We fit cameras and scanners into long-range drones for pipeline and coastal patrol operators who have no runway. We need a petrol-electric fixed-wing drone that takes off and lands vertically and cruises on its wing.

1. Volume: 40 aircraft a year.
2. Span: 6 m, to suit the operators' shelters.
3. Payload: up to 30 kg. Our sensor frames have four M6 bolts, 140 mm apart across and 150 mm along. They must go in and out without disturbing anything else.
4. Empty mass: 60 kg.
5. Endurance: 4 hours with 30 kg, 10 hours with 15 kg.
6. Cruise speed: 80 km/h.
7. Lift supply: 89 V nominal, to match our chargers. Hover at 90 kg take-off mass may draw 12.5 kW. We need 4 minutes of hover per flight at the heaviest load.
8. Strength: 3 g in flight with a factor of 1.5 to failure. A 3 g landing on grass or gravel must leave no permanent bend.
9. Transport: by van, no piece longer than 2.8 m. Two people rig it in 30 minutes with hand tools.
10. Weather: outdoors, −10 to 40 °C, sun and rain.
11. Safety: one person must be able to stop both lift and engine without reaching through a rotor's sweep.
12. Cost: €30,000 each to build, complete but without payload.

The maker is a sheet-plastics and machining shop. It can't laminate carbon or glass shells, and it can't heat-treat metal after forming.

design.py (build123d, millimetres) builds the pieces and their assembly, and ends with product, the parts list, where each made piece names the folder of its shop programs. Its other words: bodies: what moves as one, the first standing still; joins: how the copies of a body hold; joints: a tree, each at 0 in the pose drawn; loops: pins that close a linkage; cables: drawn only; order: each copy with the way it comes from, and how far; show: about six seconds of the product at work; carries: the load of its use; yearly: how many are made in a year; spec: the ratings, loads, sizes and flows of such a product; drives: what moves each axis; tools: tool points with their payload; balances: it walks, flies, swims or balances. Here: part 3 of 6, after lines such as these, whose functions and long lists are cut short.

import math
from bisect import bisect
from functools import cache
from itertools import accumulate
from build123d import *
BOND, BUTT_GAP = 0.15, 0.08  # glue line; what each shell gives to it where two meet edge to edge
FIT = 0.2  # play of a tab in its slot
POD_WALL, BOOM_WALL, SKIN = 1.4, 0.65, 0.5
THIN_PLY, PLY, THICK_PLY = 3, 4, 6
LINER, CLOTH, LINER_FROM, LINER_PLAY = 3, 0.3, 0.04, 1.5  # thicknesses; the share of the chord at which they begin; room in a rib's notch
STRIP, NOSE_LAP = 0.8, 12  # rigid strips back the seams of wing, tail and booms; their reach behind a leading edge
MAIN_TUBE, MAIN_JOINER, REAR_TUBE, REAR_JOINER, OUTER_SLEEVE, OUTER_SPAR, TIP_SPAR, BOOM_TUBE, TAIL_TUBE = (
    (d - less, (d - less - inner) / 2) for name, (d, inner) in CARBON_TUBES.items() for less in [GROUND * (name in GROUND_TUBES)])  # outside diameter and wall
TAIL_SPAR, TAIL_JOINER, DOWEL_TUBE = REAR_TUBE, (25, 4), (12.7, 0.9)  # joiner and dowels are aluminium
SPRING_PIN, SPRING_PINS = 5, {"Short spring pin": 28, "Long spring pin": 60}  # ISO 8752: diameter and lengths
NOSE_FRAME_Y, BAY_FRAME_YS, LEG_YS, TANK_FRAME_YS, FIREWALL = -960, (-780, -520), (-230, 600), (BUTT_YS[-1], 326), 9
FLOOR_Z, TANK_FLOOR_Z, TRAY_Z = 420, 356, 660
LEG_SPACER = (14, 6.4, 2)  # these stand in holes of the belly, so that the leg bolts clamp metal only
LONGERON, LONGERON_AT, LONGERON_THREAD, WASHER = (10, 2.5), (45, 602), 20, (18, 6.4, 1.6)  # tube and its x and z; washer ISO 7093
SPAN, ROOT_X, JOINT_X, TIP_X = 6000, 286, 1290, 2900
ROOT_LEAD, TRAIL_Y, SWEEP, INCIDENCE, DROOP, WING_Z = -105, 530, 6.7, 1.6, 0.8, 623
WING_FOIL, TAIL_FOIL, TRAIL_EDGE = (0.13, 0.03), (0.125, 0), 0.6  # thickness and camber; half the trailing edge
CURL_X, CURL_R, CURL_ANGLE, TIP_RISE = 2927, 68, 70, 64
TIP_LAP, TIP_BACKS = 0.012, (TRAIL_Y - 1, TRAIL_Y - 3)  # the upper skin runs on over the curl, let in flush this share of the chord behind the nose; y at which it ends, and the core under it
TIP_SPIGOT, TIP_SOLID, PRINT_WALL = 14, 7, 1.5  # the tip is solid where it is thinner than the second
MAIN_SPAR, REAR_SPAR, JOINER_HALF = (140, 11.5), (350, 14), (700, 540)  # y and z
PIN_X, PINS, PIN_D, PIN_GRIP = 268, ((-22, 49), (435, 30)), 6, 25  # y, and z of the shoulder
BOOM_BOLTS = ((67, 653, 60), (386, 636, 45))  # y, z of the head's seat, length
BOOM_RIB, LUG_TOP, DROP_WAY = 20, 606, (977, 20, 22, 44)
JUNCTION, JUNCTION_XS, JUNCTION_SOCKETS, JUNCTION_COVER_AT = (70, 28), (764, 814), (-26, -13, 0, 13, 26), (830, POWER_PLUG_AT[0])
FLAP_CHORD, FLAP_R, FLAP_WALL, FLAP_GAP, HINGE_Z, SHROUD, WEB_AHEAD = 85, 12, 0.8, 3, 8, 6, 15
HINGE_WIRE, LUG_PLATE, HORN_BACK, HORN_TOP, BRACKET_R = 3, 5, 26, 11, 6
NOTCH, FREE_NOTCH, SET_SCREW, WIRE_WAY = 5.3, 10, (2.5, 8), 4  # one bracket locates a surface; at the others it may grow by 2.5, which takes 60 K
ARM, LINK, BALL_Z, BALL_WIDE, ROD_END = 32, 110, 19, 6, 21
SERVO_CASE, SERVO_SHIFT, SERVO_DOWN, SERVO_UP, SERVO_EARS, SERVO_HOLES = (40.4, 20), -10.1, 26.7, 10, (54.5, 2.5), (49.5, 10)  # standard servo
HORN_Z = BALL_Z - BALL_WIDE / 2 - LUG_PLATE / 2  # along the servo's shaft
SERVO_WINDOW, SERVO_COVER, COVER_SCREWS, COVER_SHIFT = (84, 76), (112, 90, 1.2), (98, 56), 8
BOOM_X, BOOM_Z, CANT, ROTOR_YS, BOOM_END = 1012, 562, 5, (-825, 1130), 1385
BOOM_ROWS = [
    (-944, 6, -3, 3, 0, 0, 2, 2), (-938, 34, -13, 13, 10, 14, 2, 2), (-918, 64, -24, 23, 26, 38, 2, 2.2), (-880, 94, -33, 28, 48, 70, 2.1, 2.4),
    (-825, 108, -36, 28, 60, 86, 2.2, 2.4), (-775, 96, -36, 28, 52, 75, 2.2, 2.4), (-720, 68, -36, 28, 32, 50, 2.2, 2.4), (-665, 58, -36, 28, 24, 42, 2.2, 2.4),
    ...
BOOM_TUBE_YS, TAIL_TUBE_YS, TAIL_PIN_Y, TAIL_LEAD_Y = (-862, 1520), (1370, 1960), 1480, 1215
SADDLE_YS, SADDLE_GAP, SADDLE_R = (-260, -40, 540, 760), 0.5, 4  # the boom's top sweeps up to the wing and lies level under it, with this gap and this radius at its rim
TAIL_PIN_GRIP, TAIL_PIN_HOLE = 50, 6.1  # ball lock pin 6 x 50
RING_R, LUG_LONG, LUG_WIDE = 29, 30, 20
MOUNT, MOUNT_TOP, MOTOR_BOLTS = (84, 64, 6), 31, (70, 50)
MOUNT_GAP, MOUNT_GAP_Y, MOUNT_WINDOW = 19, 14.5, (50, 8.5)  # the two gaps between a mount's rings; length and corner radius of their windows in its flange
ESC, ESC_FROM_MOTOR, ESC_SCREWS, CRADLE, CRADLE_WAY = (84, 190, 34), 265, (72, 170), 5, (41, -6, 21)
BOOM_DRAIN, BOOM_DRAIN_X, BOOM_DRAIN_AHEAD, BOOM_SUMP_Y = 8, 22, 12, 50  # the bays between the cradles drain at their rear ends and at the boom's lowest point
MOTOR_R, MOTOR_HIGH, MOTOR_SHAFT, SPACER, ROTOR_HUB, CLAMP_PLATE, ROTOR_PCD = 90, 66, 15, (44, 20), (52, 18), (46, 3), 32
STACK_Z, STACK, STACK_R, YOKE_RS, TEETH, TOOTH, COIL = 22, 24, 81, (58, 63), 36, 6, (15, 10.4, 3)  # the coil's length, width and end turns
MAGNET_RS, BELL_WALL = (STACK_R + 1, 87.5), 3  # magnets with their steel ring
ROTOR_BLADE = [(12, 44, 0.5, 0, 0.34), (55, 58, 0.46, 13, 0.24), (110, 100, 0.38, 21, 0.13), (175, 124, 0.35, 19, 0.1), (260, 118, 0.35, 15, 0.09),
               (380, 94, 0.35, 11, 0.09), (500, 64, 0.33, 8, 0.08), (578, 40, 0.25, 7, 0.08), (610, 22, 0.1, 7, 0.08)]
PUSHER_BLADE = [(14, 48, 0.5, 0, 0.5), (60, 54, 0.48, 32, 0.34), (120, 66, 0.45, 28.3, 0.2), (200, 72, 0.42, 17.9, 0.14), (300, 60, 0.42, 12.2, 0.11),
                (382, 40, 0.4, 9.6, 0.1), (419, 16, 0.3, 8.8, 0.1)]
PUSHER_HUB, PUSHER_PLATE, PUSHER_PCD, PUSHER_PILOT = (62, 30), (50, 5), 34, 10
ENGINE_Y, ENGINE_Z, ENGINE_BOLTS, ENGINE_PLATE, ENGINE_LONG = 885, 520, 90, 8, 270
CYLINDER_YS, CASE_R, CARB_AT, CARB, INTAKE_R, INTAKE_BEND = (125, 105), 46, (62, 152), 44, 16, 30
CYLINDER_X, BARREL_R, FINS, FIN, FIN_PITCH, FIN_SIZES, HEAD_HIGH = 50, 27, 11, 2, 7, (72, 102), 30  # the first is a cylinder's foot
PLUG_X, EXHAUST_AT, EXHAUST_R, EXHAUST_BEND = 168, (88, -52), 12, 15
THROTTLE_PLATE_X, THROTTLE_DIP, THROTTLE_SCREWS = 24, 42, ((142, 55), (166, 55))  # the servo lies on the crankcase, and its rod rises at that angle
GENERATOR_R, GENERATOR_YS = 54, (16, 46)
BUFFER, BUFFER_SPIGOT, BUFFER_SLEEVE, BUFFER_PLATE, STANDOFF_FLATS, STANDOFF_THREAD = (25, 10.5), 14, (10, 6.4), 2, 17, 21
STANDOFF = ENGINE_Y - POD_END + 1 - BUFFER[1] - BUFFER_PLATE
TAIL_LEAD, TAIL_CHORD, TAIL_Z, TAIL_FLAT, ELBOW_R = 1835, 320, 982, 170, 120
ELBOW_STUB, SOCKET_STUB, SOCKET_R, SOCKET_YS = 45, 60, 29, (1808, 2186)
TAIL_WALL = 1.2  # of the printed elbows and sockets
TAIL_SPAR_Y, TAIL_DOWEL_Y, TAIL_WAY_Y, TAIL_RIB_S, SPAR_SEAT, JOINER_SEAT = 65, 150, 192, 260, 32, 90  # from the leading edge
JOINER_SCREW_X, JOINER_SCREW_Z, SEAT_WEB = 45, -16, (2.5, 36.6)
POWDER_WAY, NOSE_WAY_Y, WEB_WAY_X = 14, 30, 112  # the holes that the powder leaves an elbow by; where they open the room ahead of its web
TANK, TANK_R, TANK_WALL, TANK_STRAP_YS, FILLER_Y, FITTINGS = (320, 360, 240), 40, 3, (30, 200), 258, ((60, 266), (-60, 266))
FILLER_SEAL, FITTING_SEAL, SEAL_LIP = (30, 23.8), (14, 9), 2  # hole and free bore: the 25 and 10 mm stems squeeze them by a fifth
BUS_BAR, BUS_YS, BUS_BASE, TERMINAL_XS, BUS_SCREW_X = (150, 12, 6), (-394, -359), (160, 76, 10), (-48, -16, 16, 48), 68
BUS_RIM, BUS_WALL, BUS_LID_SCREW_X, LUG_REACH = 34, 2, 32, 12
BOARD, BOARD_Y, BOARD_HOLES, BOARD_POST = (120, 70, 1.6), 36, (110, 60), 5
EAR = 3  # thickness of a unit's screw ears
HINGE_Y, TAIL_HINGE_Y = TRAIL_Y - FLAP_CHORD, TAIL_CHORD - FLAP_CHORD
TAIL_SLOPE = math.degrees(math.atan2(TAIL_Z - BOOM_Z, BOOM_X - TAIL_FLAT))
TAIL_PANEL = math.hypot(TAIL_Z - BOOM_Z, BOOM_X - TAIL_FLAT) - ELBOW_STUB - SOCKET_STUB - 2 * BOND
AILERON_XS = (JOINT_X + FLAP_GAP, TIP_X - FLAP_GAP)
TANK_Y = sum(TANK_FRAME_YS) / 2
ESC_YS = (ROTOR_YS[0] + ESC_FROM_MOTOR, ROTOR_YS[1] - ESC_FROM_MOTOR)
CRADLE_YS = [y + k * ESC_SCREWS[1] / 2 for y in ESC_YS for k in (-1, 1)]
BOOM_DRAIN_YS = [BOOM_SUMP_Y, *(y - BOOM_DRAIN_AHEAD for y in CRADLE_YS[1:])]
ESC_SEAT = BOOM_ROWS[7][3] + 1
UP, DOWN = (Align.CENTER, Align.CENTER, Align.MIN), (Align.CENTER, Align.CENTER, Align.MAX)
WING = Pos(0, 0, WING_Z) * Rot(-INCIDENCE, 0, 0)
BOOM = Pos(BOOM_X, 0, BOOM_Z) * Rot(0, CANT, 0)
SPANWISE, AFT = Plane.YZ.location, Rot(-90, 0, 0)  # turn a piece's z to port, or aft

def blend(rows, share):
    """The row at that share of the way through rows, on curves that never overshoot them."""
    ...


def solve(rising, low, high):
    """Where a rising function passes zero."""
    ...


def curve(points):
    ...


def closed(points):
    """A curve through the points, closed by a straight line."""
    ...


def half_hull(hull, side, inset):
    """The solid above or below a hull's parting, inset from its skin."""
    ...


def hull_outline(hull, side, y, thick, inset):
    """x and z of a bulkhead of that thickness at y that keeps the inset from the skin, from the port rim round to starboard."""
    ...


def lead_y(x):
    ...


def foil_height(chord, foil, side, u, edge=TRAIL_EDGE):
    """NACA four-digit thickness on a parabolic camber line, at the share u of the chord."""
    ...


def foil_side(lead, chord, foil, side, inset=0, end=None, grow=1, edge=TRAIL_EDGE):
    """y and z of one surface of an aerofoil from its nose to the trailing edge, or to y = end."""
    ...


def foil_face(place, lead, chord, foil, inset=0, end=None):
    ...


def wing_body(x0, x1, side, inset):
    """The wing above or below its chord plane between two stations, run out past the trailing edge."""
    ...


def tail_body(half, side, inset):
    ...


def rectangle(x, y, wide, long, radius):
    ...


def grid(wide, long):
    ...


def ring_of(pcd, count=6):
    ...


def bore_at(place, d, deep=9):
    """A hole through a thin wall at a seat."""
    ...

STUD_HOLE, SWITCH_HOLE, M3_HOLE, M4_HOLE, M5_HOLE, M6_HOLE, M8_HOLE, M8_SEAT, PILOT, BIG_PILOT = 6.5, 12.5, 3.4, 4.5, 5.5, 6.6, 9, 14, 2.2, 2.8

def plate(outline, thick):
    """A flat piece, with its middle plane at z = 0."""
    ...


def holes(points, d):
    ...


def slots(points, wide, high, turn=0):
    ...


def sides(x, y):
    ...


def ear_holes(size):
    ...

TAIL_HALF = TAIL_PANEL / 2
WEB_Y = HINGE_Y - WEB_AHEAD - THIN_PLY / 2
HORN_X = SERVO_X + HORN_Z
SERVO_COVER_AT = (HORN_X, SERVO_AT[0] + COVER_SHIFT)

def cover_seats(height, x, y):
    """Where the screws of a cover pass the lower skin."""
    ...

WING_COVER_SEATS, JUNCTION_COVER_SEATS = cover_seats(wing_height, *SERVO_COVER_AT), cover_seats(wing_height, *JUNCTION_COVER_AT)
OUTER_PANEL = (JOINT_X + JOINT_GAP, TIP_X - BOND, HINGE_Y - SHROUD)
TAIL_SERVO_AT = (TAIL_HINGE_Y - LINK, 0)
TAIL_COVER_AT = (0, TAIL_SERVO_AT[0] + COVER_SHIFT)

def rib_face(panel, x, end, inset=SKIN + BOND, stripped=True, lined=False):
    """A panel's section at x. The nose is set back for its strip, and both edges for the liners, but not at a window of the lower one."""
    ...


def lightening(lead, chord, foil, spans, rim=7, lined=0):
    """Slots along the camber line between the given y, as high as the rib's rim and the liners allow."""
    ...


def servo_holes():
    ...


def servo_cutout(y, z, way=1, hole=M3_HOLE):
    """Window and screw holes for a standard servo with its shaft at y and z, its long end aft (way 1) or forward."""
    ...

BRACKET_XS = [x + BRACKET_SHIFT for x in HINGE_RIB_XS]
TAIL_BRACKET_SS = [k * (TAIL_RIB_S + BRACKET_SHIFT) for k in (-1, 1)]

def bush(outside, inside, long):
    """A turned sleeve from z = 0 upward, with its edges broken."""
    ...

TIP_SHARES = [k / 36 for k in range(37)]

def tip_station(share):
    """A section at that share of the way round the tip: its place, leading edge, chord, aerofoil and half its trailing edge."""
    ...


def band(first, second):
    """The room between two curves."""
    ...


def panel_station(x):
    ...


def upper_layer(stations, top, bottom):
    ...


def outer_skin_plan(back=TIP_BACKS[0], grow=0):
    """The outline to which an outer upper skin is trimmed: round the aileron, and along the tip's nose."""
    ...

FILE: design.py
def outer_upper_skin(hand):
    """Runs from the joint to the edge of the tip in one piece."""
    with BuildPart() as skin:
        add(upper_layer([panel_station(x) for x in (OUTER_PANEL[0], TIP_X)], 0, SKIN))
        add(upper_layer(map(tip_station, TIP_SHARES), 0, SKIN))
        extrude(outer_skin_plan().moved(Pos(0, 0, TIP_RISE)), amount=TIP_RISE - BUTT_GAP, dir=(0, 0, -1), mode=Mode.INTERSECT)
        if hand < 0:
            mirror(about=Plane.YZ, mode=Mode.REPLACE)
    return skin.part


def tip_hollow(station, last=1):
    """The room inside the tip, to that share of the chord or as far as it is thick enough for its walls."""
    place, lead, chord, foil, edge = station
    last = solve(lambda u: TIP_SOLID - foil_height(chord, foil, 1, u, edge) + foil_height(chord, foil, -1, u, edge), 0.3, last)
    return band(*([(place * Pos(y, z)).position for y, z in foil_side(lead, chord, foil, side, SKIN + FIT + PRINT_WALL, lead + last * chord, edge=edge)[4:]] for side in (1, -1)))


def wing_tip(hand):
    """The core of the curl, under the upper skin. It shows as the tip's underside, where it meets the lower skin."""
    stations = [tip_station(share) for share in TIP_SHARES]
    cuff = [tip_hollow(panel_station(x), 0.66) for x in (TIP_X - TIP_SPIGOT - 1, TIP_X + PRINT_WALL)]
    with BuildPart() as tip:
        add(Solid.make_loft([closed([(place * Pos(y, z)).position for side in (-1, 1) for y, z in foil_side(lead, chord, foil, side, end=TIP_BACKS[1], edge=edge)[::side][side > 0:]])
                             for place, lead, chord, foil, edge in stations]))
        split(bisect_by=Plane.XY.offset(TIP_RISE), keep=Keep.BOTTOM)
        with BuildPart(mode=Mode.SUBTRACT):  # the rebate for the skin
            add(upper_layer(stations, -1, SKIN + FIT))
            extrude(outer_skin_plan(grow=FIT), amount=2 * TIP_RISE, both=True, mode=Mode.INTERSECT)
        add(Solid.make_loft([foil_face(Pos(x, 0, 0) * SPANWISE, *stations[0][1:4], SKIN + 1.5 * FIT, WEB_Y - 4).outer_wire() for x in (TIP_X - TIP_SPIGOT, TIP_X + 2)]))
        add(Solid.make_loft(cuff + [tip_hollow(station) for station in stations[1:17]], ruled=True), mode=Mode.SUBTRACT)
        if hand < 0:
            mirror(about=Plane.YZ, mode=Mode.REPLACE)
    return tip.part


def make_port_tip():
    return wing_tip(1)


def make_starboard_tip():
    return wing_tip(-1)


def skin_cover(body, seats, x, y, hand=1, arm=True):
    """A lid that is screwed on the lower skin over a window, with a slot for a servo's arm."""
    with BuildPart() as cover:
        add(body(-FIT - SERVO_COVER[2]))
        with BuildSketch(Plane.XY.offset(-1)):
            add(rectangle(x, y, *SERVO_COVER[:2], 12))
            if arm:
                add(rectangle(x + 0.5, y - COVER_SHIFT, 7, 40, 3), mode=Mode.SUBTRACT)
        extrude(amount=-40, mode=Mode.INTERSECT)
        add(body(-FIT), mode=Mode.SUBTRACT)
        add([bore_at(place, M3_HOLE) for place in seats], mode=Mode.SUBTRACT)
        if hand < 0:
            mirror(about=Plane.YZ, mode=Mode.REPLACE)
    return cover.part


def wing_cover(seats, x, y, hand, arm):
    return skin_cover(lambda inset: wing_body(x - 80, x + 80, -1, inset), seats, x, y, hand, arm)


def make_port_servo_cover():
    return wing_cover(WING_COVER_SEATS, *SERVO_COVER_AT, 1, True)


def make_starboard_servo_cover():
    return wing_cover(WING_COVER_SEATS, *SERVO_COVER_AT, -1, True)


def make_port_junction_cover():
    return wing_cover(JUNCTION_COVER_SEATS, *JUNCTION_COVER_AT, 1, False)


def make_starboard_junction_cover():
    return wing_cover(JUNCTION_COVER_SEATS, *JUNCTION_COVER_AT, -1, False)


# ---------------------------------------------------------------- control surfaces

def flap_outline(inset=0):
    """A round nose about the hinge, and two flat faces to the trailing edge."""
    radius, tip = FLAP_R - inset, (FLAP_CHORD, TRAIL_EDGE - inset)
    touch = math.atan2(tip[1], tip[0]) + math.acos(radius / math.hypot(*tip))
    x, y = radius * math.cos(touch), radius * math.sin(touch)
    end = tip if not inset else (x + (tip[0] - x) * (y - 1) / (y - tip[1]), 1)
    with BuildSketch() as outline:
        with BuildLine():
            ThreePointArc((x, y), (-radius, 0), (x, -y))
            Polyline((x, -y), (end[0], -end[1]), end, (x, y))
        make_face()
    return outline.sketch


def flap_section():
    """One hollow profile serves all four surfaces."""
    with BuildSketch() as section_:
        add(flap_outline())
        add(flap_outline(FLAP_WALL), mode=Mode.SUBTRACT)
        Rectangle(FLAP_WALL, 2 * FLAP_R - FLAP_WALL)
        with Locations((HORN_BACK + 6, 0)):
            Rectangle(FLAP_WALL, 15)
        Circle(HINGE_WIRE / 2 + FLAP_WALL + 0.1)
        Circle(HINGE_WIRE / 2 + 0.1, mode=Mode.SUBTRACT)
    return section_.sketch


def flap_notches(start, brackets, horn, open_end):
    """Each notch: place along the surface, depth behind the hinge, width. The second bracket locates; at one end the wire lies bare for pliers."""
    widths = [NOTCH if k == 1 else FREE_NOTCH for k in range(len(brackets) + 1)]
    return [*((x - start, BRACKET_R + 3, wide) for x, wide in zip((*brackets, open_end), widths)), (horn - start, HORN_BACK, NOTCH)]


# Length of each surface, and its notches
FLAPS = {"aileron": (AILERON_XS[1] - AILERON_XS[0], flap_notches(AILERON_XS[0], BRACKET_XS, HORN_X, AILERON_XS[0] + FLAP_GAP)),
         "ruddervator": (TAIL_PANEL - 2 * FLAP_GAP, flap_notches(FLAP_GAP - TAIL_HALF, TAIL_BRACKET_SS, 0, TAIL_HALF - 2 * FLAP_GAP))}


def flap(long, notches):
    with BuildPart() as surface:
        extrude(Plane.YZ * flap_section(), amount=long, dir=(1, 0, 0))
        with BuildSketch():
            for x, back, wide in notches:
                with Locations((x, back - 30)):
                    SlotCenterToCenter(60, wide, 90)
        extrude(amount=2 * FLAP_R, both=True, mode=Mode.SUBTRACT)
    return surface.part


def make_aileron():
    return flap(*FLAPS["aileron"])


def make_ruddervator():
    return flap(*FLAPS["ruddervator"])


def wire(long):
    """Goes in dry, and draws out again when the set screw in the horn is undone."""
    with BuildPart() as rod:
        Cylinder(HINGE_WIRE / 2, long, align=UP)
    return rod.part


def make_aileron_wire():
    return wire(BRACKET_XS[-1] - AILERON_XS[0] + 30)


def make_ruddervator_wire():
    return wire(TAIL_BRACKET_SS[-1] + TAIL_HALF + 30)


def make_hinge_bracket():
    with BuildSketch() as bracket:
        Circle(BRACKET_R)
        Rectangle(WEB_AHEAD + THIN_PLY, 2 * BRACKET_R, align=(Align.MAX, Align.CENTER))
        with Locations((-WEB_AHEAD - THIN_PLY, 0)):
            Rectangle(8, 2 * BRACKET_R + 6, align=(Align.MAX, Align.CENTER))
        Circle(HINGE_WIRE / 2 + 0.05, mode=Mode.SUBTRACT)
    return plate(bracket.sketch, LUG_PLATE)


def horn_blank():
    with BuildSketch() as horn:
        Polygon((-5, HORN_TOP), (-5, -5), (3, -9), (3, -16), (-5, -ARM + 5), (-5, -ARM - 5), (5, -ARM - 5), (HORN_BACK, -HORN_TOP), (HORN_BACK, HORN_TOP), align=None)
        fillet(horn.vertices(), 2.5)
        Circle(HINGE_WIRE / 2 + 0.05, mode=Mode.SUBTRACT)
        add(holes([(0, -ARM)], 3), mode=Mode.SUBTRACT)  # M3
    return plate(horn.sketch, LUG_PLATE)


def make_horn():
    """Sits in a notch of the surface and grips the hinge wire; its back shows on top, its arm reaches below."""
    with BuildPart() as horn:
        add(horn_blank())
        with Locations(AFT):
            Cylinder(SET_SCREW[0] / 2, HORN_TOP, align=UP, mode=Mode.SUBTRACT)  # M2.5
    return horn.part


# ---------------------------------------------------------------- booms

def boom_windows(side, hand=1):
    """Openings in a boom shell for mounts, lugs, cradles and leads, or for the motor screws' key and rain water. Motors, controllers and the wing cover those on top."""
    if side < 0:
        return [*(holes([(u, y + v)], 13) for y in ROTOR_YS for u, v in grid(*MOTOR_BOLTS)),
                *(holes([point], BOOM_DRAIN) for y in BOOM_DRAIN_YS for point in sides(BOOM_DRAIN_X, y))]
    return [*(rectangle(0, y, MOUNT[0] + 4, MOUNT[1] + 4, 3.5) for y in ROTOR_YS),
            *(rectangle(0, y, LUG_WIDE + 12, LUG_LONG + 3, 3.5) for y, _, _ in BOOM_BOLTS),
            *(holes([point], 10) for y in CRADLE_YS for point in sides(ESC_SCREWS[0] / 2, y)),
            *(rectangle(x, y, 18, 70, 8) for y0 in ESC_YS for x, y in sides(31, y0)),
            rectangle(hand * (DROP_WAY[0] - BOOM_X - 3), DROP_WAY[1], 18, DROP_WAY[3], 8)]


def over_saddle(gap):
    """The wing's underside, grown by the gap, and the room above it, as the port boom sees them."""
    sections = []
    for x in (BOOM_X - 80, BOOM_X + 80):
        row = [Vector(x, y, z) for y, z in foil_side(lead_y(x), TRAIL_Y - lead_y(x), WING_FOIL, -1, -gap, TRAIL_Y + 30)]
        sections.append(Wire([curve(row), *Wire.make_polygon([row[-1], row[-1] + Vector(0, 0, 40), row[0] + Vector(0, -4, 40), row[0]], close=False).edges()]))
    return BOOM.inverse() * WING * Solid.make_loft(sections)


@cache
def boom_body(side, inset):
    """A half of the port boom. The upper one rises into a saddle that follows the wing's underside."""
    body = half_hull("boom", side, inset)
    if side < 0:
        return body
    body = body.cut(over_saddle(SADDLE_GAP + inset)).solids()[0]
    return body.fillet(SADDLE_R - inset, body.faces().sort_by_distance((0, MAIN_SPAR[0], WING_Z - BOOM_Z))[0].edges())


def boom_shell(side, hand=1):
    with BuildPart() as shell:
        add(boom_body(side, 0))
        with Locations((0, BOOM_END, side * BUTT_GAP)):
            Box(300, 2500, 100, align=(Align.CENTER, Align.MAX, Align.MIN if side > 0 else Align.MAX), mode=Mode.INTERSECT)
        add(boom_body(side, BOOM_WALL), mode=Mode.SUBTRACT)
        with BuildSketch():
            add(boom_windows(side))
        extrude(amount=100, both=True, mode=Mode.SUBTRACT)
        if hand < 0:
            mirror(about=Plane.YZ, mode=Mode.REPLACE)
    return shell.part


def make_port_upper_boom_shell():
    return boom_shell(1, 1)


def make_starboard_upper_boom_shell():
    return boom_shell(1, -1)


def make_lower_boom_shell():
    return boom_shell(-1)


def mount_windows():
    return [rectangle(0, k * MOUNT_GAP_Y, MOUNT_WINDOW[0], MOUNT_GAP, MOUNT_WINDOW[1]) for k in (1, -1)]


def make_motor_mount():
    """A flange on three rings: one at each pair of the motor's screws, and one for the pin."""
    with BuildPart() as mount:
        with BuildSketch(Plane.XZ):
            Circle(RING_R)
            Rectangle(2 * RING_R, MOUNT_TOP, align=(Align.CENTER, Align.MIN))
            with Locations((0, MOUNT_TOP)):
                Rectangle(MOUNT[0], MOUNT[2], align=(Align.CENTER, Align.MAX))
            Circle(BOOM_TUBE[0] / 2 + BOND, mode=Mode.SUBTRACT)
        extrude(amount=MOUNT[1] / 2, both=True)
        with Locations(*((0, k * MOUNT_GAP_Y, MOUNT_TOP - MOUNT[2]) for k in (1, -1))):
            Box(MOUNT[0], MOUNT_GAP, 2 * RING_R, align=DOWN, mode=Mode.SUBTRACT)
        for window in mount_windows():
            extrude(window, amount=MOUNT_TOP, mode=Mode.SUBTRACT)
        with Locations(SPANWISE):
            Hole(SPRING_PIN / 2)
        with Locations(*((x, y, MOUNT_TOP) for x, y in grid(*MOTOR_BOLTS))):
            Hole(M6_HOLE / 2, MOUNT[2])
    return mount.part


def make_boom_lug():
    with BuildPart() as lug:
        with BuildSketch():
            Circle(RING_R)
            Rectangle(LUG_WIDE, LUG_TOP - BOOM_Z, align=(Align.CENTER, Align.MIN))
            Circle(BOOM_TUBE[0] / 2 + BOND, mode=Mode.SUBTRACT)
        extrude(amount=LUG_LONG / 2, both=True)
        fillet(lug.edges().filter_by(Axis.Z).filter_by(lambda e: RING_R / 2 < e.center().Y < RING_R and abs(abs(e.center().X) - LUG_WIDE / 2) < 0.01), 6.5)
        with Locations(AFT):
            Cylinder(4, 60, align=UP, mode=Mode.SUBTRACT)  # M8
        with Locations(Rot(0, 0, -CANT) * SPANWISE):  # this hole sets the motors' cant
            Hole(SPRING_PIN / 2)
    return lug.part


def make_cradle():
    """Holds the boom's shells on the tube and carries a motor controller on two posts."""
    lower, upper = (hull_outline("boom", side, ESC_YS[0], 0, BOOM_WALL + BOND + 0.02) for side in (-1, 1))
    with BuildPart() as cradle:
        with BuildSketch(Plane.XZ):
            with BuildLine():
                add(curve(lower))
                Line(lower[-1], upper[-1])
                add(curve(upper[::-1]))
                Line(upper[0], lower[0])
            make_face()
            Circle(BOOM_TUBE[0] / 2 + BOND, mode=Mode.SUBTRACT)
            add(holes(sides(*CRADLE_WAY[:2]), CRADLE_WAY[2]), mode=Mode.SUBTRACT)
            add(slots(sides(BOOM_ROWS[7][1], 0), 2 * (BOOM_WALL + STRIP + 2), 100), mode=Mode.SUBTRACT)  # the seams' strips pass here
        extrude(amount=CRADLE / 2, both=True)
        with Locations(*((x, 0, ESC_SEAT) for x, _ in sides(ESC_SCREWS[0] / 2, 0))):
            Cylinder(4.2, 15, align=DOWN)
            Cylinder(BIG_PILOT / 2, 13, align=DOWN, mode=Mode.SUBTRACT)
    return cradle.part


SPACER_HOLE, SPACER_HOLES = 8, ring_of(ROTOR_PCD, 12)[1::2]  # lightening holes between a rotor's screws


def hub_piece(size, bore_d, pcd, hole):
    with BuildPart() as piece:
        add(bush(size[0], bore_d + 0.1, size[1]))
        with Locations(*ring_of(pcd)):
            Cylinder(hole / 2, size[1], align=UP, mode=Mode.SUBTRACT)
    return piece.part


def make_rotor_spacer():
    with BuildPart() as spacer:
        add(hub_piece(SPACER, MOTOR_SHAFT, ROTOR_PCD, M4_HOLE))
        with Locations(*SPACER_HOLES):
            Hole(SPACER_HOLE / 2)
    return spacer.part


def make_rotor_plate():
    return hub_piece(CLAMP_PLATE, MOTOR_SHAFT, ROTOR_PCD, M4_HOLE)


def make_pusher_plate():
    return hub_piece(PUSHER_PLATE, PUSHER_PILOT, PUSHER_PCD, M5_HOLE)


def make_standoff():
    with BuildPart() as standoff:
        with BuildSketch():
            RegularPolygon(STANDOFF_FLATS / 2, 6, major_radius=False)
        extrude(amount=STANDOFF)
        Hole(2.5)
        with Locations(Location(), Pos(0, 0, STANDOFF) * Rot(180, 0, 0)):
            Cylinder(3, STANDOFF_THREAD, align=UP, mode=Mode.SUBTRACT)  # M6
    return standoff.part


THROTTLE_SERVO_AT = (CARB_AT[0] + LINK * math.cos(math.radians(THROTTLE_DIP)), CARB_AT[1] - LINK * math.sin(math.radians(THROTTLE_DIP)))


def make_throttle_plate():
    """A small frame that holds the throttle servo on the crankcase."""
    (y, z), ((front, foot), (back, _)) = THROTTLE_SERVO_AT, THROTTLE_SCREWS
    middle, half = y - SERVO_SHIFT, SERVO_EARS[0] / 2 + 3
    with BuildSketch() as bracket:
        Polygon((middle - half, z + 14), (middle - half, z - 12), (front - 6, foot - 7), (back + 6, foot - 7), (middle + half, z - 12), (middle + half, z + 14), align=None)
        fillet(bracket.vertices(), 6)
        add(servo_cutout(y, z, hole=3), mode=Mode.SUBTRACT)  # M3
        add(holes(THROTTLE_SCREWS, M4_HOLE), mode=Mode.SUBTRACT)
    return plate(bracket.sketch, 3)


# ---------------------------------------------------------------- tail

TAIL_WEB_Y = TAIL_HINGE_Y - WEB_AHEAD - THIN_PLY / 2
TAIL_SERVO_RIB_S = -HORN_Z - THICK_PLY / 2
TAIL_RIB_SS = [k * s for k in (-1, 1) for s in (TAIL_RIB_S, TAIL_HALF - THIN_PLY / 2)]
TAIL_COVER_SEATS = cover_seats(lambda x, y: foil_height(TAIL_CHORD, TAIL_FOIL, -1, y / TAIL_CHORD), *TAIL_COVER_AT)


def tail_windows(side):
    return [rectangle(*TAIL_COVER_AT, *SERVO_WINDOW, 8)] * (side < 0)


def tail_skin(side):
    with BuildPart() as skin:
        add(tail_body(TAIL_HALF + 5, side, 0))
        with Locations((0, TAIL_HINGE_Y - SHROUD, side * BUTT_GAP)):
            Box(TAIL_PANEL, 400, 100, align=(Align.CENTER, Align.MAX, Align.MIN if side > 0 else Align.MAX), mode=Mode.INTERSECT)
        add(tail_body(TAIL_HALF + 10, side, SKIN), mode=Mode.SUBTRACT)
        for window in tail_windows(side):
            extrude(window, amount=100, both=True, mode=Mode.SUBTRACT)
            add([bore_at(place, M3_HOLE) for place in TAIL_COVER_SEATS], mode=Mode.SUBTRACT)
    return skin.part


def make_upper_tail_skin():
    return tail_skin(1)


def make_lower_tail_skin():
    return tail_skin(-1)


def tail_rib(thick, for_servo):
    end = TAIL_WEB_Y - THIN_PLY / 2
    with BuildSketch() as rib:
        add(rib_face("tail", TAIL_SERVO_RIB_S if for_servo else TAIL_RIB_S, end + 3, lined=True))
        add(slots([(end + 10, 0)], 20, 100), mode=Mode.SUBTRACT)
        add(holes([(TAIL_SPAR_Y, 0)], TAIL_SPAR[0] + FIT), mode=Mode.SUBTRACT)
        add(holes([(TAIL_WAY_Y, 0)], 12), mode=Mode.SUBTRACT)
        add(servo_cutout(*TAIL_SERVO_AT) if for_servo else lightening(0, TAIL_CHORD, TAIL_FOIL, [(88, TAIL_WAY_Y - 16)], lined=LINER), mode=Mode.SUBTRACT)
    return plate(rib.sketch, thick)


def make_tail_rib():
    return tail_rib(THIN_PLY, False)


def make_tail_servo_rib():
    return tail_rib(THICK_PLY, True)


def make_tail_web():
    half = foil_height(TAIL_CHORD, TAIL_FOIL, 1, (TAIL_WEB_Y + THIN_PLY / 2) / TAIL_CHORD) - SKIN - BOND
    with BuildSketch() as web:
        Rectangle(TAIL_PANEL, 2 * half)
        add(slots([(s, 0) for s in TAIL_BRACKET_SS], LUG_PLATE + FIT, 2 * BRACKET_R + FIT), mode=Mode.SUBTRACT)
    return plate(web.sketch, THIN_PLY)


def make_tail_servo_cover():
    return skin_cover(lambda inset: tail_body(80, -1, inset), TAIL_COVER_SEATS, *TAIL_COVER_AT)


def tail_face(place, inset=0):
    return foil_face(place * SPANWISE, 0, TAIL_CHORD, TAIL_FOIL, inset, TAIL_CHORD - 25 if inset else None)

def tube_seat(place, size, deep):
    """A boss that reaches along a place's z from an end wall, and the bore in it. A spar's boss has webs to both skins."""
    boss = Solid.make_cylinder(size[0] / 2 + 2, deep + 1, Plane(place * Pos(0, 0, 1)))
    if size != DOWEL_TUBE:
        boss = boss.fuse(Solid.make_box(SEAT_WEB[1], SEAT_WEB[0], deep - 1, Plane(place * Pos(-SEAT_WEB[1] / 2, -SEAT_WEB[0] / 2, 1))))
    return boss, Solid.make_cylinder(size[0] / 2 + BOND, deep, Plane(place))


def tail_elbow(hand):
    """Half of the tail's flat top, with the bend into the sloping panel."""
    tangent = ELBOW_R * math.tan(math.radians(TAIL_SLOPE / 2))
    bend, slope = Pos(TAIL_FLAT - tangent, 0, 0), Pos(TAIL_FLAT, 0, 0) * Rot(0, TAIL_SLOPE, 0)
    end = slope * Pos(ELBOW_STUB, 0, 0) * Rot(0, -90, 0)
    seats = [tube_seat(Pos(FIT, TAIL_SPAR_Y, 0) * Rot(0, 90, 0), TAIL_JOINER, JOINER_SEAT), tube_seat(Pos(FIT, TAIL_DOWEL_Y, 0) * Rot(0, 90, 0), DOWEL_TUBE, SPAR_SEAT),
             tube_seat(end * Pos(0, TAIL_SPAR_Y, 0), TAIL_SPAR, SPAR_SEAT)]
    with BuildPart() as elbow:
        for inset, wall, mode in ((0, 0, Mode.ADD), (TAIL_WALL, 2.5, Mode.SUBTRACT)):
            extrude(tail_face(bend, inset), amount=TAIL_FLAT - tangent - FIT - wall, dir=(-1, 0, 0), mode=mode)
            revolve(tail_face(bend, inset), Axis((TAIL_FLAT - tangent, 0, -ELBOW_R), (0, 1, 0)), TAIL_SLOPE, mode=mode)
            extrude(tail_face(slope * Pos(tangent, 0, 0), inset), amount=ELBOW_STUB - tangent - wall, dir=slope.x_axis.direction, mode=mode)
        add([boss for boss, _ in seats])
        with BuildSketch(Plane(bend * SPANWISE), mode=Mode.PRIVATE) as web:  # it runs round the bend from the joiner's seat to the spar's, and holds the two skins apart
            with Locations((TAIL_SPAR_Y, 0)):
                Rectangle(*SEAT_WEB)
        extrude(web.sketch, amount=TAIL_FLAT - tangent - JOINER_SEAT, dir=(-1, 0, 0))
        revolve(web.sketch, Axis((TAIL_FLAT - tangent, 0, -ELBOW_R), (0, 1, 0)), TAIL_SLOPE)
        with Locations((JOINER_SCREW_X, TAIL_SPAR_Y, 0)):  # a screw from below locks the joiner
            Cylinder(6.5, SEAT_WEB[1] / 2, align=DOWN)
            Cylinder(M4_HOLE / 2, -JOINER_SCREW_Z, align=DOWN, mode=Mode.SUBTRACT)
            with Locations((0, 0, JOINER_SCREW_Z)):
                Cylinder(4.25, 10, align=DOWN, mode=Mode.SUBTRACT)
        add([hole for _, hole in seats], mode=Mode.SUBTRACT)
        ways = (Pos(0, TAIL_WAY_Y, 0) * Rot(0, 90, 0), end * Pos(0, TAIL_WAY_Y, 0), end * Pos(0, NOSE_WAY_Y, 0), Pos(WEB_WAY_X, TAIL_SPAR_Y, 0) * AFT)
        add([bore_at(place, POWDER_WAY) for place in ways], mode=Mode.SUBTRACT)  # the powder leaves here
        if hand < 0:
            mirror(about=Plane.YZ, mode=Mode.REPLACE)
    return elbow.part


def make_port_elbow():
    return tail_elbow(1)


def make_starboard_elbow():
    return tail_elbow(-1)


def make_tail_socket():
    """Takes the tail tube and carries the foot of a tail panel, which lies toward -x; y counts from the tail's leading edge."""
    front, back = (y - TAIL_LEAD for y in SOCKET_YS)
    tube_end, root = TAIL_TUBE_YS[1] - TAIL_LEAD, Pos(-SOCKET_STUB, 0, 0)
    boss, hole = tube_seat(root * Pos(0, TAIL_SPAR_Y, 0) * Rot(0, 90, 0), TAIL_SPAR, SPAR_SEAT)
    inner = SOCKET_R - TAIL_WALL
    with BuildPart() as socket:
        extrude(tail_face(root), amount=SOCKET_STUB - 2, dir=(1, 0, 0))
        extrude(tail_face(root * Pos(2.5, 0, 0), TAIL_WALL), amount=SOCKET_STUB - 10, dir=(1, 0, 0), mode=Mode.SUBTRACT)
        add(boss)
        with BuildSketch():
            with BuildLine():
                Polyline((0, back), (0, front), (SOCKET_R - 3, front), (SOCKET_R, front + 16), (SOCKET_R, back - 50))
                EllipticalCenterArc((0, back - 50), SOCKET_R, 50, start_angle=0, arc_size=90)
            make_face()
        revolve(axis=Axis.Y)
        with BuildSketch():  # bore for the tube, a shoulder, and the hollow behind it
            seat_r = TAIL_TUBE[0] / 2 + BOND
            with BuildLine():
                Polyline((0, back - 2), (0, front), (seat_r + 1, front), (seat_r, front + 1), (seat_r, tube_end), (seat_r - 3, tube_end), (seat_r - 3, tube_end + 3), (inner, tube_end + 9), (inner, back - 50))
                EllipticalCenterArc((0, back - 50), inner, 48, start_angle=0, arc_size=90)
            make_face()
        revolve(axis=Axis.Y, mode=Mode.SUBTRACT)
        with Locations(root * Pos(0, TAIL_HINGE_Y, 0) * SPANWISE):  # the ruddervator's wire goes in and out through this guide
            Cylinder(WIRE_WAY / 2 + TAIL_WALL, SOCKET_STUB + inner + 1, align=UP)
            Hole(WIRE_WAY / 2)
        add(hole, mode=Mode.SUBTRACT)
        add(Solid.make_cylinder(6, SOCKET_STUB, Plane(root * Pos(0, TAIL_WAY_Y, 0) * Rot(0, 90, 0))), mode=Mode.SUBTRACT)
    return socket.part


# ---------------------------------------------------------------- tank and power

TANK_Z = TANK_FLOOR_Z + PLY
TANK_HOLES = [((0, FILLER_Y - TANK_Y), FILLER_SEAL[0]), *(((x, y - TANK_Y), FITTING_SEAL[0]) for x, y in FITTINGS)]


def tank_body(inset):
    with BuildPart() as body:
        with Locations((0, 0, TANK[2] / 2)):
            Box(*(size - 2 * inset for size in TANK))
        fillet(body.edges(), TANK_R - inset)
    return body.part


def make_tank():
    """Holds 25 litres."""
    with BuildPart() as tank:
        add(tank_body(0))
        add(tank_body(TANK_WALL), mode=Mode.SUBTRACT)
        for (x, y), d in TANK_HOLES:
            with Locations((x, y, TANK[2])):
                Hole(d / 2, 3 * TANK_WALL)
    return tank.part


def make_bus_bar():
    with BuildSketch() as bar:
        RectangleRounded(*BUS_BAR[:2], 3)
        add(holes([(x, 0) for x in TERMINAL_XS], 5), mode=Mode.SUBTRACT)  # M5
        add(holes(sides(BUS_SCREW_X, 0), M3_HOLE), mode=Mode.SUBTRACT)
    return plate(bar.sketch, BUS_BAR[2])


def make_bus_base():
    """An insulating box for the two bus bars, with a wall between them."""
    half = (BUS_YS[1] - BUS_YS[0]) / 2
    with BuildPart() as base:
        extrude(rectangle(0, 0, *BUS_BASE[:2], 5), amount=BUS_RIM)
        with BuildSketch(Plane.XY.offset(EAR)):
            RectangleRounded(BUS_BASE[0] - 2 * BUS_WALL, BUS_BASE[1] - 2 * BUS_WALL, 5 - BUS_WALL)
            Rectangle(BUS_BASE[0], BUS_WALL, mode=Mode.SUBTRACT)
            add(holes(sides(BUS_LID_SCREW_X, 0), 8), mode=Mode.SUBTRACT)
        extrude(amount=BUS_RIM, mode=Mode.SUBTRACT)
        with BuildSketch():
            SlotCenterToCenter(BUS_BASE[0] + 12, 12)
        extrude(amount=EAR)
        with Locations((0, half), (0, -half)):
            Box(BUS_BAR[0], BUS_BAR[1], BUS_BASE[2], align=UP)
        with Locations(*((x, y, BUS_RIM) for x, y in sides(BUS_LID_SCREW_X, 0))):
            Hole(PILOT / 2, 10)
        with Locations(*((x, y, BUS_BASE[2]) for y in (half, -half) for x in TERMINAL_XS)):
            Hole(3.5, 6)
        with Locations(*((x, y, BUS_BASE[2]) for x, y in grid(2 * BUS_SCREW_X, 2 * half))):
            Hole(PILOT / 2, BUS_BASE[2])
        with Locations(*ear_holes(BUS_BASE)):
            Hole(M3_HOLE / 2)
    return base.part


def make_bus_lid():
    """Keeps fingers off the bars; the leads rise through its notches."""
    reach = (BUS_YS[1] - BUS_YS[0]) / 2 + LUG_REACH
    with BuildSketch() as lid_:
        RectangleRounded(*BUS_BASE[:2], 5)
        with Locations(*((x, k * (reach + 10)) for x in TERMINAL_XS for k in (1, -1))):
            SlotCenterToCenter(20, 9, 90, mode=Mode.SUBTRACT)
        add(holes(sides(BUS_LID_SCREW_X, 0), M3_HOLE), mode=Mode.SUBTRACT)
    return plate(lid_.sketch, BUS_WALL)


def make_interface_board():
    with BuildPart() as board:
        with BuildSketch():
            RectangleRounded(*BOARD[:2], 3)
            add(holes(grid(*BOARD_HOLES), 3.2), mode=Mode.SUBTRACT)
        extrude(amount=BOARD[2])
    return board.part


# ---------------------------------------------------------------- bought units
# Pistons, servo gears, cells and electronics inside their cases are left undrawn

def propeller(rows, hub, bore_d, pcd, hole, hand):
    """Two lofted blades on a drilled hub that stands on z = 0. Hand 1 lifts toward +z when it turns anticlockwise."""
    sections = []
    for k in range(16):
        radius, chord, ahead, pitch, thick = blend(rows, k / 15)
        place = Pos(radius, 0, hub[1] / 2) * Rot(pitch, 0, 0) * Rot(0, 0, 180) * SPANWISE
        sections.append(foil_face(place, -ahead * chord, chord, (thick, 0.03 * min(pitch / 7, 1))).outer_wire())
    blade = Solid.make_loft(sections)
    with BuildPart() as prop:
        Cylinder(hub[0] / 2, hub[1], align=UP)
        add([blade, blade.rotate(Axis.Z, 180)])
        with Locations((0, 0, hub[1]), (0, 0, -10)):
            Cylinder(hub[0] / 2 + 1, 10, align=UP, mode=Mode.SUBTRACT)
        Cylinder(bore_d / 2 + 0.05, hub[1], align=UP, mode=Mode.SUBTRACT)
        with Locations(*ring_of(pcd)):
            Cylinder(hole / 2, hub[1], align=UP, mode=Mode.SUBTRACT)
        if hand < 0:
            mirror(about=Plane.XZ, mode=Mode.REPLACE)
    return prop.part


def make_anticlockwise_rotor():
    return propeller(ROTOR_BLADE, ROTOR_HUB, MOTOR_SHAFT, ROTOR_PCD, 4.3, 1)


def make_clockwise_rotor():
    return propeller(ROTOR_BLADE, ROTOR_HUB, MOTOR_SHAFT, ROTOR_PCD, 4.3, -1)


def make_pusher():
    return propeller(PUSHER_BLADE, PUSHER_HUB, PUSHER_PILOT, PUSHER_PCD, 5.3, -1)


def make_motor_stator():
    """Spoked base, bearing tube with its two ball bearings, and the wound teeth."""
    tube_r, web_z = MOTOR_SHAFT + 4, STACK_Z + STACK / 2
    with BuildPart() as stator:
        with BuildSketch(Plane.XZ):
            Polygon((MOTOR_SHAFT, 0), (MOTOR_R - 4, 0), (MOTOR_R - 2, 2), (MOTOR_R - 2, 10), (MOTOR_R - 5, 10), (MOTOR_R - 6, 3), (tube_r, 3), (tube_r, web_z - 1.5), (YOKE_RS[0], web_z - 1.5),
                    (YOKE_RS[0], web_z + 1.5), (tube_r, web_z + 1.5), (tube_r, 55), (MOTOR_SHAFT + 1, 55), (MOTOR_SHAFT + 1, 4), (MOTOR_SHAFT, 4), align=None)
            for z in (9.5, 50):  # bearings 6002
                with Locations((MOTOR_SHAFT / 2 + 0.03, z)):
                    Rectangle(10, 9, align=(Align.MIN, Align.CENTER))
        revolve(axis=Axis.Z)
        with PolarLocations(67, 12):
            Cylinder(13, 3, align=UP, mode=Mode.SUBTRACT)
        with Locations((0, 0, web_z)), PolarLocations(39, 6):
            Cylinder(14, 3, mode=Mode.SUBTRACT)
        with BuildSketch(Plane.XY.offset(STACK_Z)):
            Circle(YOKE_RS[1])
            Circle(YOKE_RS[0], mode=Mode.SUBTRACT)
            with PolarLocations(STACK_R, TEETH):
                Rectangle(STACK_R - YOKE_RS[1] + 1, TOOTH, align=(Align.MAX, Align.CENTER))
        extrude(amount=STACK)
        with Locations((0, 0, web_z)), PolarLocations(YOKE_RS[1] + 1 + COIL[0] / 2, TEETH):
            Box(*COIL[:2], STACK + 2 * COIL[2])
        with Locations((0, 0, 10)), PolarLocations(MOTOR_R - 5, 12, 15):
            Box(16, 16, 10, mode=Mode.SUBTRACT)  # cooling slots
        with Locations(*grid(*MOTOR_BOLTS)):
            Cylinder(7, 13, align=UP)
            Cylinder(3, 12, align=UP, mode=Mode.SUBTRACT)
    return stator.part


def make_motor_bell():
    """Aluminium bell with its fan slots, the ring of magnets, and the hollow shaft."""
    (magnet_r, ring_r), shaft_top = MAGNET_RS, MOTOR_HIGH + SPACER[1] + ROTOR_HUB[1] + 2
    with BuildPart() as bell:
        with BuildSketch(Plane.XZ):
            Polygon((4.5, 4.5), (MOTOR_SHAFT / 2, 4.5), (MOTOR_SHAFT / 2, 55.2), (21, 56), (24, MOTOR_HIGH - BELL_WALL), (ring_r - 2, 63 - BELL_WALL), (ring_r, 58),
                    (ring_r, STACK_Z + STACK), (magnet_r, STACK_Z + STACK), (magnet_r, STACK_Z), (ring_r, STACK_Z), (ring_r, 14), (MOTOR_R, 14), (MOTOR_R, 48), (MOTOR_R - 1, 48),
                    (MOTOR_R - 1, 51), (MOTOR_R, 51), (MOTOR_R, 60), (MOTOR_R - 3, 63), (30, MOTOR_HIGH), (MOTOR_SHAFT / 2, MOTOR_HIGH), (MOTOR_SHAFT / 2, shaft_top), (4.5, shaft_top), align=None)
        revolve(axis=Axis.Z)
        with Locations((0, 0, 55)), PolarLocations(MOTOR_R - 4, 12):
            Box(16, 30, 4, mode=Mode.SUBTRACT)
        with BuildSketch(Plane.XY.offset(50)):
            with PolarLocations(48, 6, 30):
                SlotOverall(24, 16)
        extrude(amount=20, mode=Mode.SUBTRACT)
        with Locations(*((x, y, MOTOR_HIGH) for x, y in ring_of(ROTOR_PCD))):
            Cylinder(2, 12, align=DOWN, mode=Mode.SUBTRACT)
    return bell.part


def make_controller():
    """Finned case with a screw flange; the motor leads leave at -y."""
    with BuildPart() as case:
        extrude(rectangle(0, 0, *ESC[:2], 5), amount=EAR)
        with BuildSketch(Plane.YZ):
            Polygon((-ESC[1] / 2, 0), (ESC[1] / 2, 0), (ESC[1] / 2 - 4, ESC[2] - 14), (ESC[1] / 2 - 24, ESC[2]), (-ESC[1] / 2 + 4, ESC[2]), align=None)
        extrude(amount=ESC[0] / 2 - 2, both=True)
        chamfer(case.faces().sort_by(Axis.Z)[-1].edges().filter_by(Axis.Y), 5)
        with Locations((0, -24, ESC[2])), GridLocations(1, 18, 1, 7):
            Box(ESC[0], 9, 10, align=DOWN, mode=Mode.SUBTRACT)
        with Locations(*((x, y, EAR) for x, y in grid(*ESC_SCREWS))):
            Cylinder(5, ESC[2], align=UP, mode=Mode.SUBTRACT)
            Cylinder(2, EAR, align=DOWN, mode=Mode.SUBTRACT)
    return case.part


CARB_BACK, REED_Z = CARB / 2 - 2, 62


def make_crankcase():
    """Back plate, barrel with the two cylinder seats, ribbed bearing nose, the reed valve's block and the boss for the throttle plate."""
    nose = ENGINE_LONG - 22
    with BuildPart() as case:
        with BuildSketch(Plane.XZ):
            Circle(CASE_R)
            for turn in (45, -45):
                SlotCenterToCenter(ENGINE_BOLTS * math.sqrt(2), 22, turn)
            add(holes(grid(ENGINE_BOLTS, ENGINE_BOLTS), M6_HOLE), mode=Mode.SUBTRACT)
        extrude(amount=-ENGINE_PLATE)
        with BuildSketch():
            with BuildLine():
                Polyline((CASE_R, 150), (CASE_R, 56), (CASE_R - 4, 50), (CASE_R - 4, 4), (0, 4), (0, 60), (10.05, 60), (10.05, nose), (26, nose))
                Spline((26, nose), (33, 200), (CASE_R, 150), tangents=((0, -1), (0, -1)))
            make_face()
        revolve(axis=Axis.Y)
        for turn in range(30, 360, 60):
            with BuildSketch(Plane.XY.rotated((0, turn, 0))):
                Polygon((20, 152), (CASE_R - 0.5, 152), (28, nose - 4), (20, nose - 4), align=None)
            extrude(amount=2, both=True)
        for hand, y in zip((1, -1), CYLINDER_YS):
            with BuildSketch(Plane.YZ.offset(hand * CYLINDER_X)):
                with Locations((y, 0)):
                    RectangleRounded(68, 66, 20)
            extrude(amount=-hand * 36)
        with BuildSketch(Plane.XY.offset(REED_Z)):
            with Locations((0, CARB_AT[0] + CARB_BACK + INTAKE_BEND)):
                RectangleRounded(38, 46, 12)
        extrude(amount=-26)
        with BuildSketch(Plane.YZ.offset(THROTTLE_PLATE_X - 3)):
            with Locations((sum(y for y, _ in THROTTLE_SCREWS) / 2, 46)):
                RectangleRounded(40, 32, 7)
        extrude(amount=-20)
        with Locations(*(Pos(THROTTLE_PLATE_X - 3, y, z) * SPANWISE for y, z in THROTTLE_SCREWS)):
            Cylinder(2, 12, align=DOWN, mode=Mode.SUBTRACT)
    return case.part


def make_generator():
    """The engine's generator, round the crankcase behind its back plate."""
    with BuildPart() as generator:
        with BuildSketch(Plane.XZ.offset(-GENERATOR_YS[0])):
            Circle(GENERATOR_R)
            Circle(CASE_R - 4, mode=Mode.SUBTRACT)
        extrude(amount=GENERATOR_YS[0] - GENERATOR_YS[1])
        chamfer(generator.edges().filter_by(GeomType.CIRCLE).group_by(SortBy.RADIUS)[-1], 2)
    return generator.part


HEAD_X = CYLINDER_X + 14 + FINS * FIN_PITCH


def make_cylinder():
    """A barrel along x whose fins swell toward the domed, finned head, with its spark plug."""
    small, large = FIN_SIZES
    with BuildPart() as head:
        with BuildSketch() as dome:
            with Locations((HEAD_X, 0)):
                Rectangle(HEAD_HIGH, large / 2, align=Align.MIN)
            fillet(dome.vertices().group_by(Axis.X)[-1].sort_by(Axis.Y)[-1], HEAD_HIGH - 4)
        revolve(axis=Axis.X)
        with Locations((HEAD_X + 3, 0, 0)), Locations(*((0, 0, (k + 0.5) * 11) for k in range(-4, 4))):
            Box(HEAD_HIGH, large, 8, align=(Align.MIN, Align.CENTER, Align.CENTER), mode=Mode.SUBTRACT)
    with BuildPart() as barrel:
        with BuildSketch(Plane.YZ.offset(CYLINDER_X)):
            RectangleRounded(68, 66, 20)
        extrude(amount=6)
        with Locations(Pos(CYLINDER_X, 0, 0) * SPANWISE):
            Cylinder(BARREL_R, HEAD_X + 6 - CYLINDER_X, align=UP)
            Cylinder(10, PLUG_X + 4 - CYLINDER_X, align=UP)
        for k in range(FINS):
            size = small + (large - small) * math.sin(math.pi / 2 * min(k / (FINS - 3), 1))
            with BuildSketch(Plane.YZ.offset(HEAD_X - (FINS - k) * FIN_PITCH)):
                RectangleRounded(size, size, 0.38 * size)
            extrude(amount=FIN)
        add(head.part)
        with Locations((EXHAUST_AT[0], 0, EXHAUST_AT[1])):
            Cylinder(EXHAUST_R + 3, 34, align=UP)  # exhaust port
    return barrel.part


def make_plug_cap():
    """A screened cap along x on the spark plug; its lead leaves toward -y."""
    with BuildPart() as cap:
        with Locations(Pos(PLUG_X + 4, 0, 0) * SPANWISE):
            Cylinder(8.5, 22, align=UP)
        fillet(cap.edges().filter_by(GeomType.CIRCLE).sort_by(Axis.X)[-1], 5)
        with Locations(Pos(PLUG_X + 16, 0, 0) * AFT):
            Cylinder(5.5, 26, align=DOWN)
    return cap.part


def make_exhaust_stub():
    """A short open pipe that turns aft close under the fins."""
    with BuildPart() as stub:
        with BuildSketch() as bore_ring:
            Circle(EXHAUST_R)
            Circle(EXHAUST_R - 1, mode=Mode.SUBTRACT)
        revolve(axis=Axis((0, EXHAUST_BEND, 0), (1, 0, 0)), revolution_arc=90)
        extrude(bore_ring.sketch.moved(Pos(0, EXHAUST_BEND, -EXHAUST_BEND) * AFT), amount=30, dir=(0, 1, 0))
    return stub.part


LEVER_X, FILTER_R, FILTER_YS = THROTTLE_PLATE_X + BALL_Z - BALL_WIDE / 2, 43, (-45, -26, 0, 30)
FUEL_NIPPLE, PULSE_NIPPLE = (-CARB / 2 - 10, 8, -8), (CARB / 2 + 2, -13, -12)  # their tips, from the butterfly's middle


def make_carburettor():
    """With the intake pipe that bends down from it to the reed valve."""
    with BuildPart() as carb:
        Box(CARB, CARB - 4, CARB)
        fillet(carb.edges().filter_by(Axis.Y), 14)
        with Locations(Rot(90, 0, 0)):
            Cylinder(21, CARB_AT[0] - FILTER_YS[3], align=UP)
        Cylinder(16, CARB / 2 + 5, align=UP)  # diaphragm cover
        chamfer(carb.faces().sort_by(Axis.Z)[-1].edges(), 2)
        with BuildSketch(Plane.XZ.offset(-CARB_BACK)):
            Circle(INTAKE_R)
        revolve(axis=Axis((0, CARB_BACK, -INTAKE_BEND), (-1, 0, 0)), revolution_arc=90)
        with Locations((0, CARB_BACK + INTAKE_BEND, -INTAKE_BEND)):
            Cylinder(INTAKE_R, CARB_AT[1] - INTAKE_BEND - REED_Z, align=DOWN)
        for x, y, z in (FUEL_NIPPLE, PULSE_NIPPLE):
            with Locations(Pos(x / 2, y, z) * SPANWISE):
                Cylinder(3, abs(x))
        with Locations(Pos(CARB / 2, 0, 0) * SPANWISE):
            Cylinder(3.05, CARB - 4, align=DOWN, mode=Mode.SUBTRACT)
    return carb.part


def make_throttle_lever():
    """The butterfly's shaft along z, and its lever."""
    with BuildPart() as lever:
        with BuildSketch():
            with Locations((0, -ARM / 2)):
                SlotCenterToCenter(ARM, 10, 90)
            add(holes([(0, -ARM)], 3), mode=Mode.SUBTRACT)
        extrude(amount=-LUG_PLATE)
        Cylinder(3, LEVER_X + CARB / 2 - 5, align=DOWN)
    return lever.part


def make_filter_frame():
    """The air filter's two end caps on their perforated core."""
    front, band, back, neck = FILTER_YS
    with BuildPart() as frame:
        with BuildSketch():
            Polygon((0, front), (FILTER_R - 8, front), (FILTER_R - 4, front + 3), (FILTER_R - 1, band), (26, band), (26, back), (FILTER_R, back), (FILTER_R, back + 12), (26, neck - 8), (26, neck), (0, neck), align=None)
        revolve(axis=Axis.Y)
    return frame.part


def make_filter_element():
    with BuildPart() as element:
        with BuildSketch():
            with Locations((26, FILTER_YS[1])):
                Rectangle(FILTER_R - 27, FILTER_YS[2] - FILTER_YS[1], align=Align.MIN)
        revolve(axis=Axis.Y)
    return element.part


def make_crankshaft():
    """The shaft with its propeller hub, whose face lies on z = 0."""
    with BuildPart() as shaft:
        Cylinder(27, 20, align=DOWN)
        Cylinder(10, ENGINE_LONG - 61, align=DOWN)
        Cylinder(PUSHER_PILOT / 2, PUSHER_HUB[1] + PUSHER_PLATE[1], align=UP)
        with Locations(*ring_of(PUSHER_PCD)):
            Cylinder(2.5, 14, align=DOWN, mode=Mode.SUBTRACT)
    return shaft.part


def make_buffer_plate():
    return ring(BUFFER_SLEEVE[1], (BUFFER[0] / 2, 0), (BUFFER[0] / 2, BUFFER_PLATE))


def washer(outside, inside, thick):
    return ring(inside, (outside / 2, 0), (outside / 2, thick))


def make_frame_washer():
    return washer(*WASHER)


def make_leg_spacer():
    return washer(*LEG_SPACER)


def make_buffer_rubber():
    """A top-hat bush, drawn squeezed to its sleeve's length."""
    return ring(BUFFER_SLEEVE[0], (BUFFER_SPIGOT / 2, -FIREWALL / 2), (BUFFER_SPIGOT / 2, 0), (BUFFER[0] / 2, 0), (BUFFER[0] / 2, BUFFER[1]))


def make_buffer_sleeve():
    return bush(*BUFFER_SLEEVE, FIREWALL + 2 * BUFFER[1])


def make_servo():
    with BuildPart() as case:
        with Locations((SERVO_SHIFT, 0, -SERVO_DOWN)):
            Box(*SERVO_CASE, SERVO_DOWN + SERVO_UP, align=UP)
        fillet(case.edges().filter_by(Axis.Z), 1.5)
        with BuildSketch():
            add(slots([(SERVO_SHIFT, 0)], SERVO_EARS[0], SERVO_CASE[1] - 2))
            add(holes(servo_holes(), M3_HOLE), mode=Mode.SUBTRACT)
        extrude(amount=SERVO_EARS[1])
        with Locations((0, 0, SERVO_UP)):
            Cylinder(6.5, 0.7, align=UP)
            Cylinder(3, 12, mode=Mode.SUBTRACT)
    return case.part


def make_servo_arm():
    """The splined output with its aluminium arm, which points to -y."""
    with BuildPart() as arm:
        with BuildSketch(Plane.XY.offset(BALL_Z - BALL_WIDE / 2)):
            with Locations((0, -ARM / 2)):
                SlotCenterToCenter(ARM, 8, 90)
            Circle(6)
            add(holes([(0, -ARM)], 3), mode=Mode.SUBTRACT)
        extrude(amount=-LUG_PLATE)
        with Locations((0, 0, SERVO_UP - 5)):
            Cylinder(2.95, 7, align=UP)
    return arm.part


def make_rod_end():
    """Female rod end M3: the eye's axis is z, the shank points to +x."""
    with BuildPart() as end:
        Cylinder(6, 4.5)
        with Locations(Pos(ROD_END, 0, 0) * SPANWISE):
            Cylinder(2.25, ROD_END - 5, align=DOWN)
            Cylinder(3.25, ROD_END - 9, align=DOWN)
            Cylinder(1.5, 10, align=DOWN, mode=Mode.SUBTRACT)
        Sphere(4, mode=Mode.SUBTRACT)
    return end.part


def make_rod_ball():
    with BuildPart() as ball:
        Sphere(3.97)
        Box(8, 8, BALL_WIDE, mode=Mode.INTERSECT)
        Cylinder(1.525, BALL_WIDE, mode=Mode.SUBTRACT)
    return ball.part


ROD_LONG = LINK - 2 * ROD_END + 16


def make_pushrod():
    with BuildPart() as rod:
        Cylinder(1.5, ROD_LONG, align=DOWN)
    return rod.part


def lock_pin(d, grip):
    """A quick-release pin with its shoulder on z = 0, its button on top and its balls out."""
    with BuildPart() as pin:
        with BuildSketch(Plane.XZ):
            Polygon((0, -grip - 7), (d / 2 - 1, -grip - 7), (d / 2, -grip - 6), (d / 2, 0), (7, 0), (7, 5), (5.5, 7), (5.5, 15), (11, 18), (11, 21), (4, 21), (4, 27), (0, 27), align=None)
        revolve(axis=Axis.Z)
        with Locations(*((x, 0, -grip - 1.1) for x, _ in sides(d / 2 - 0.6, 0))):
            Sphere(1.1)
    return pin.part


def make_wing_pin():
    return lock_pin(PIN_D, PIN_GRIP)


def make_tail_pin():
    return lock_pin(PIN_D, TAIL_PIN_GRIP)
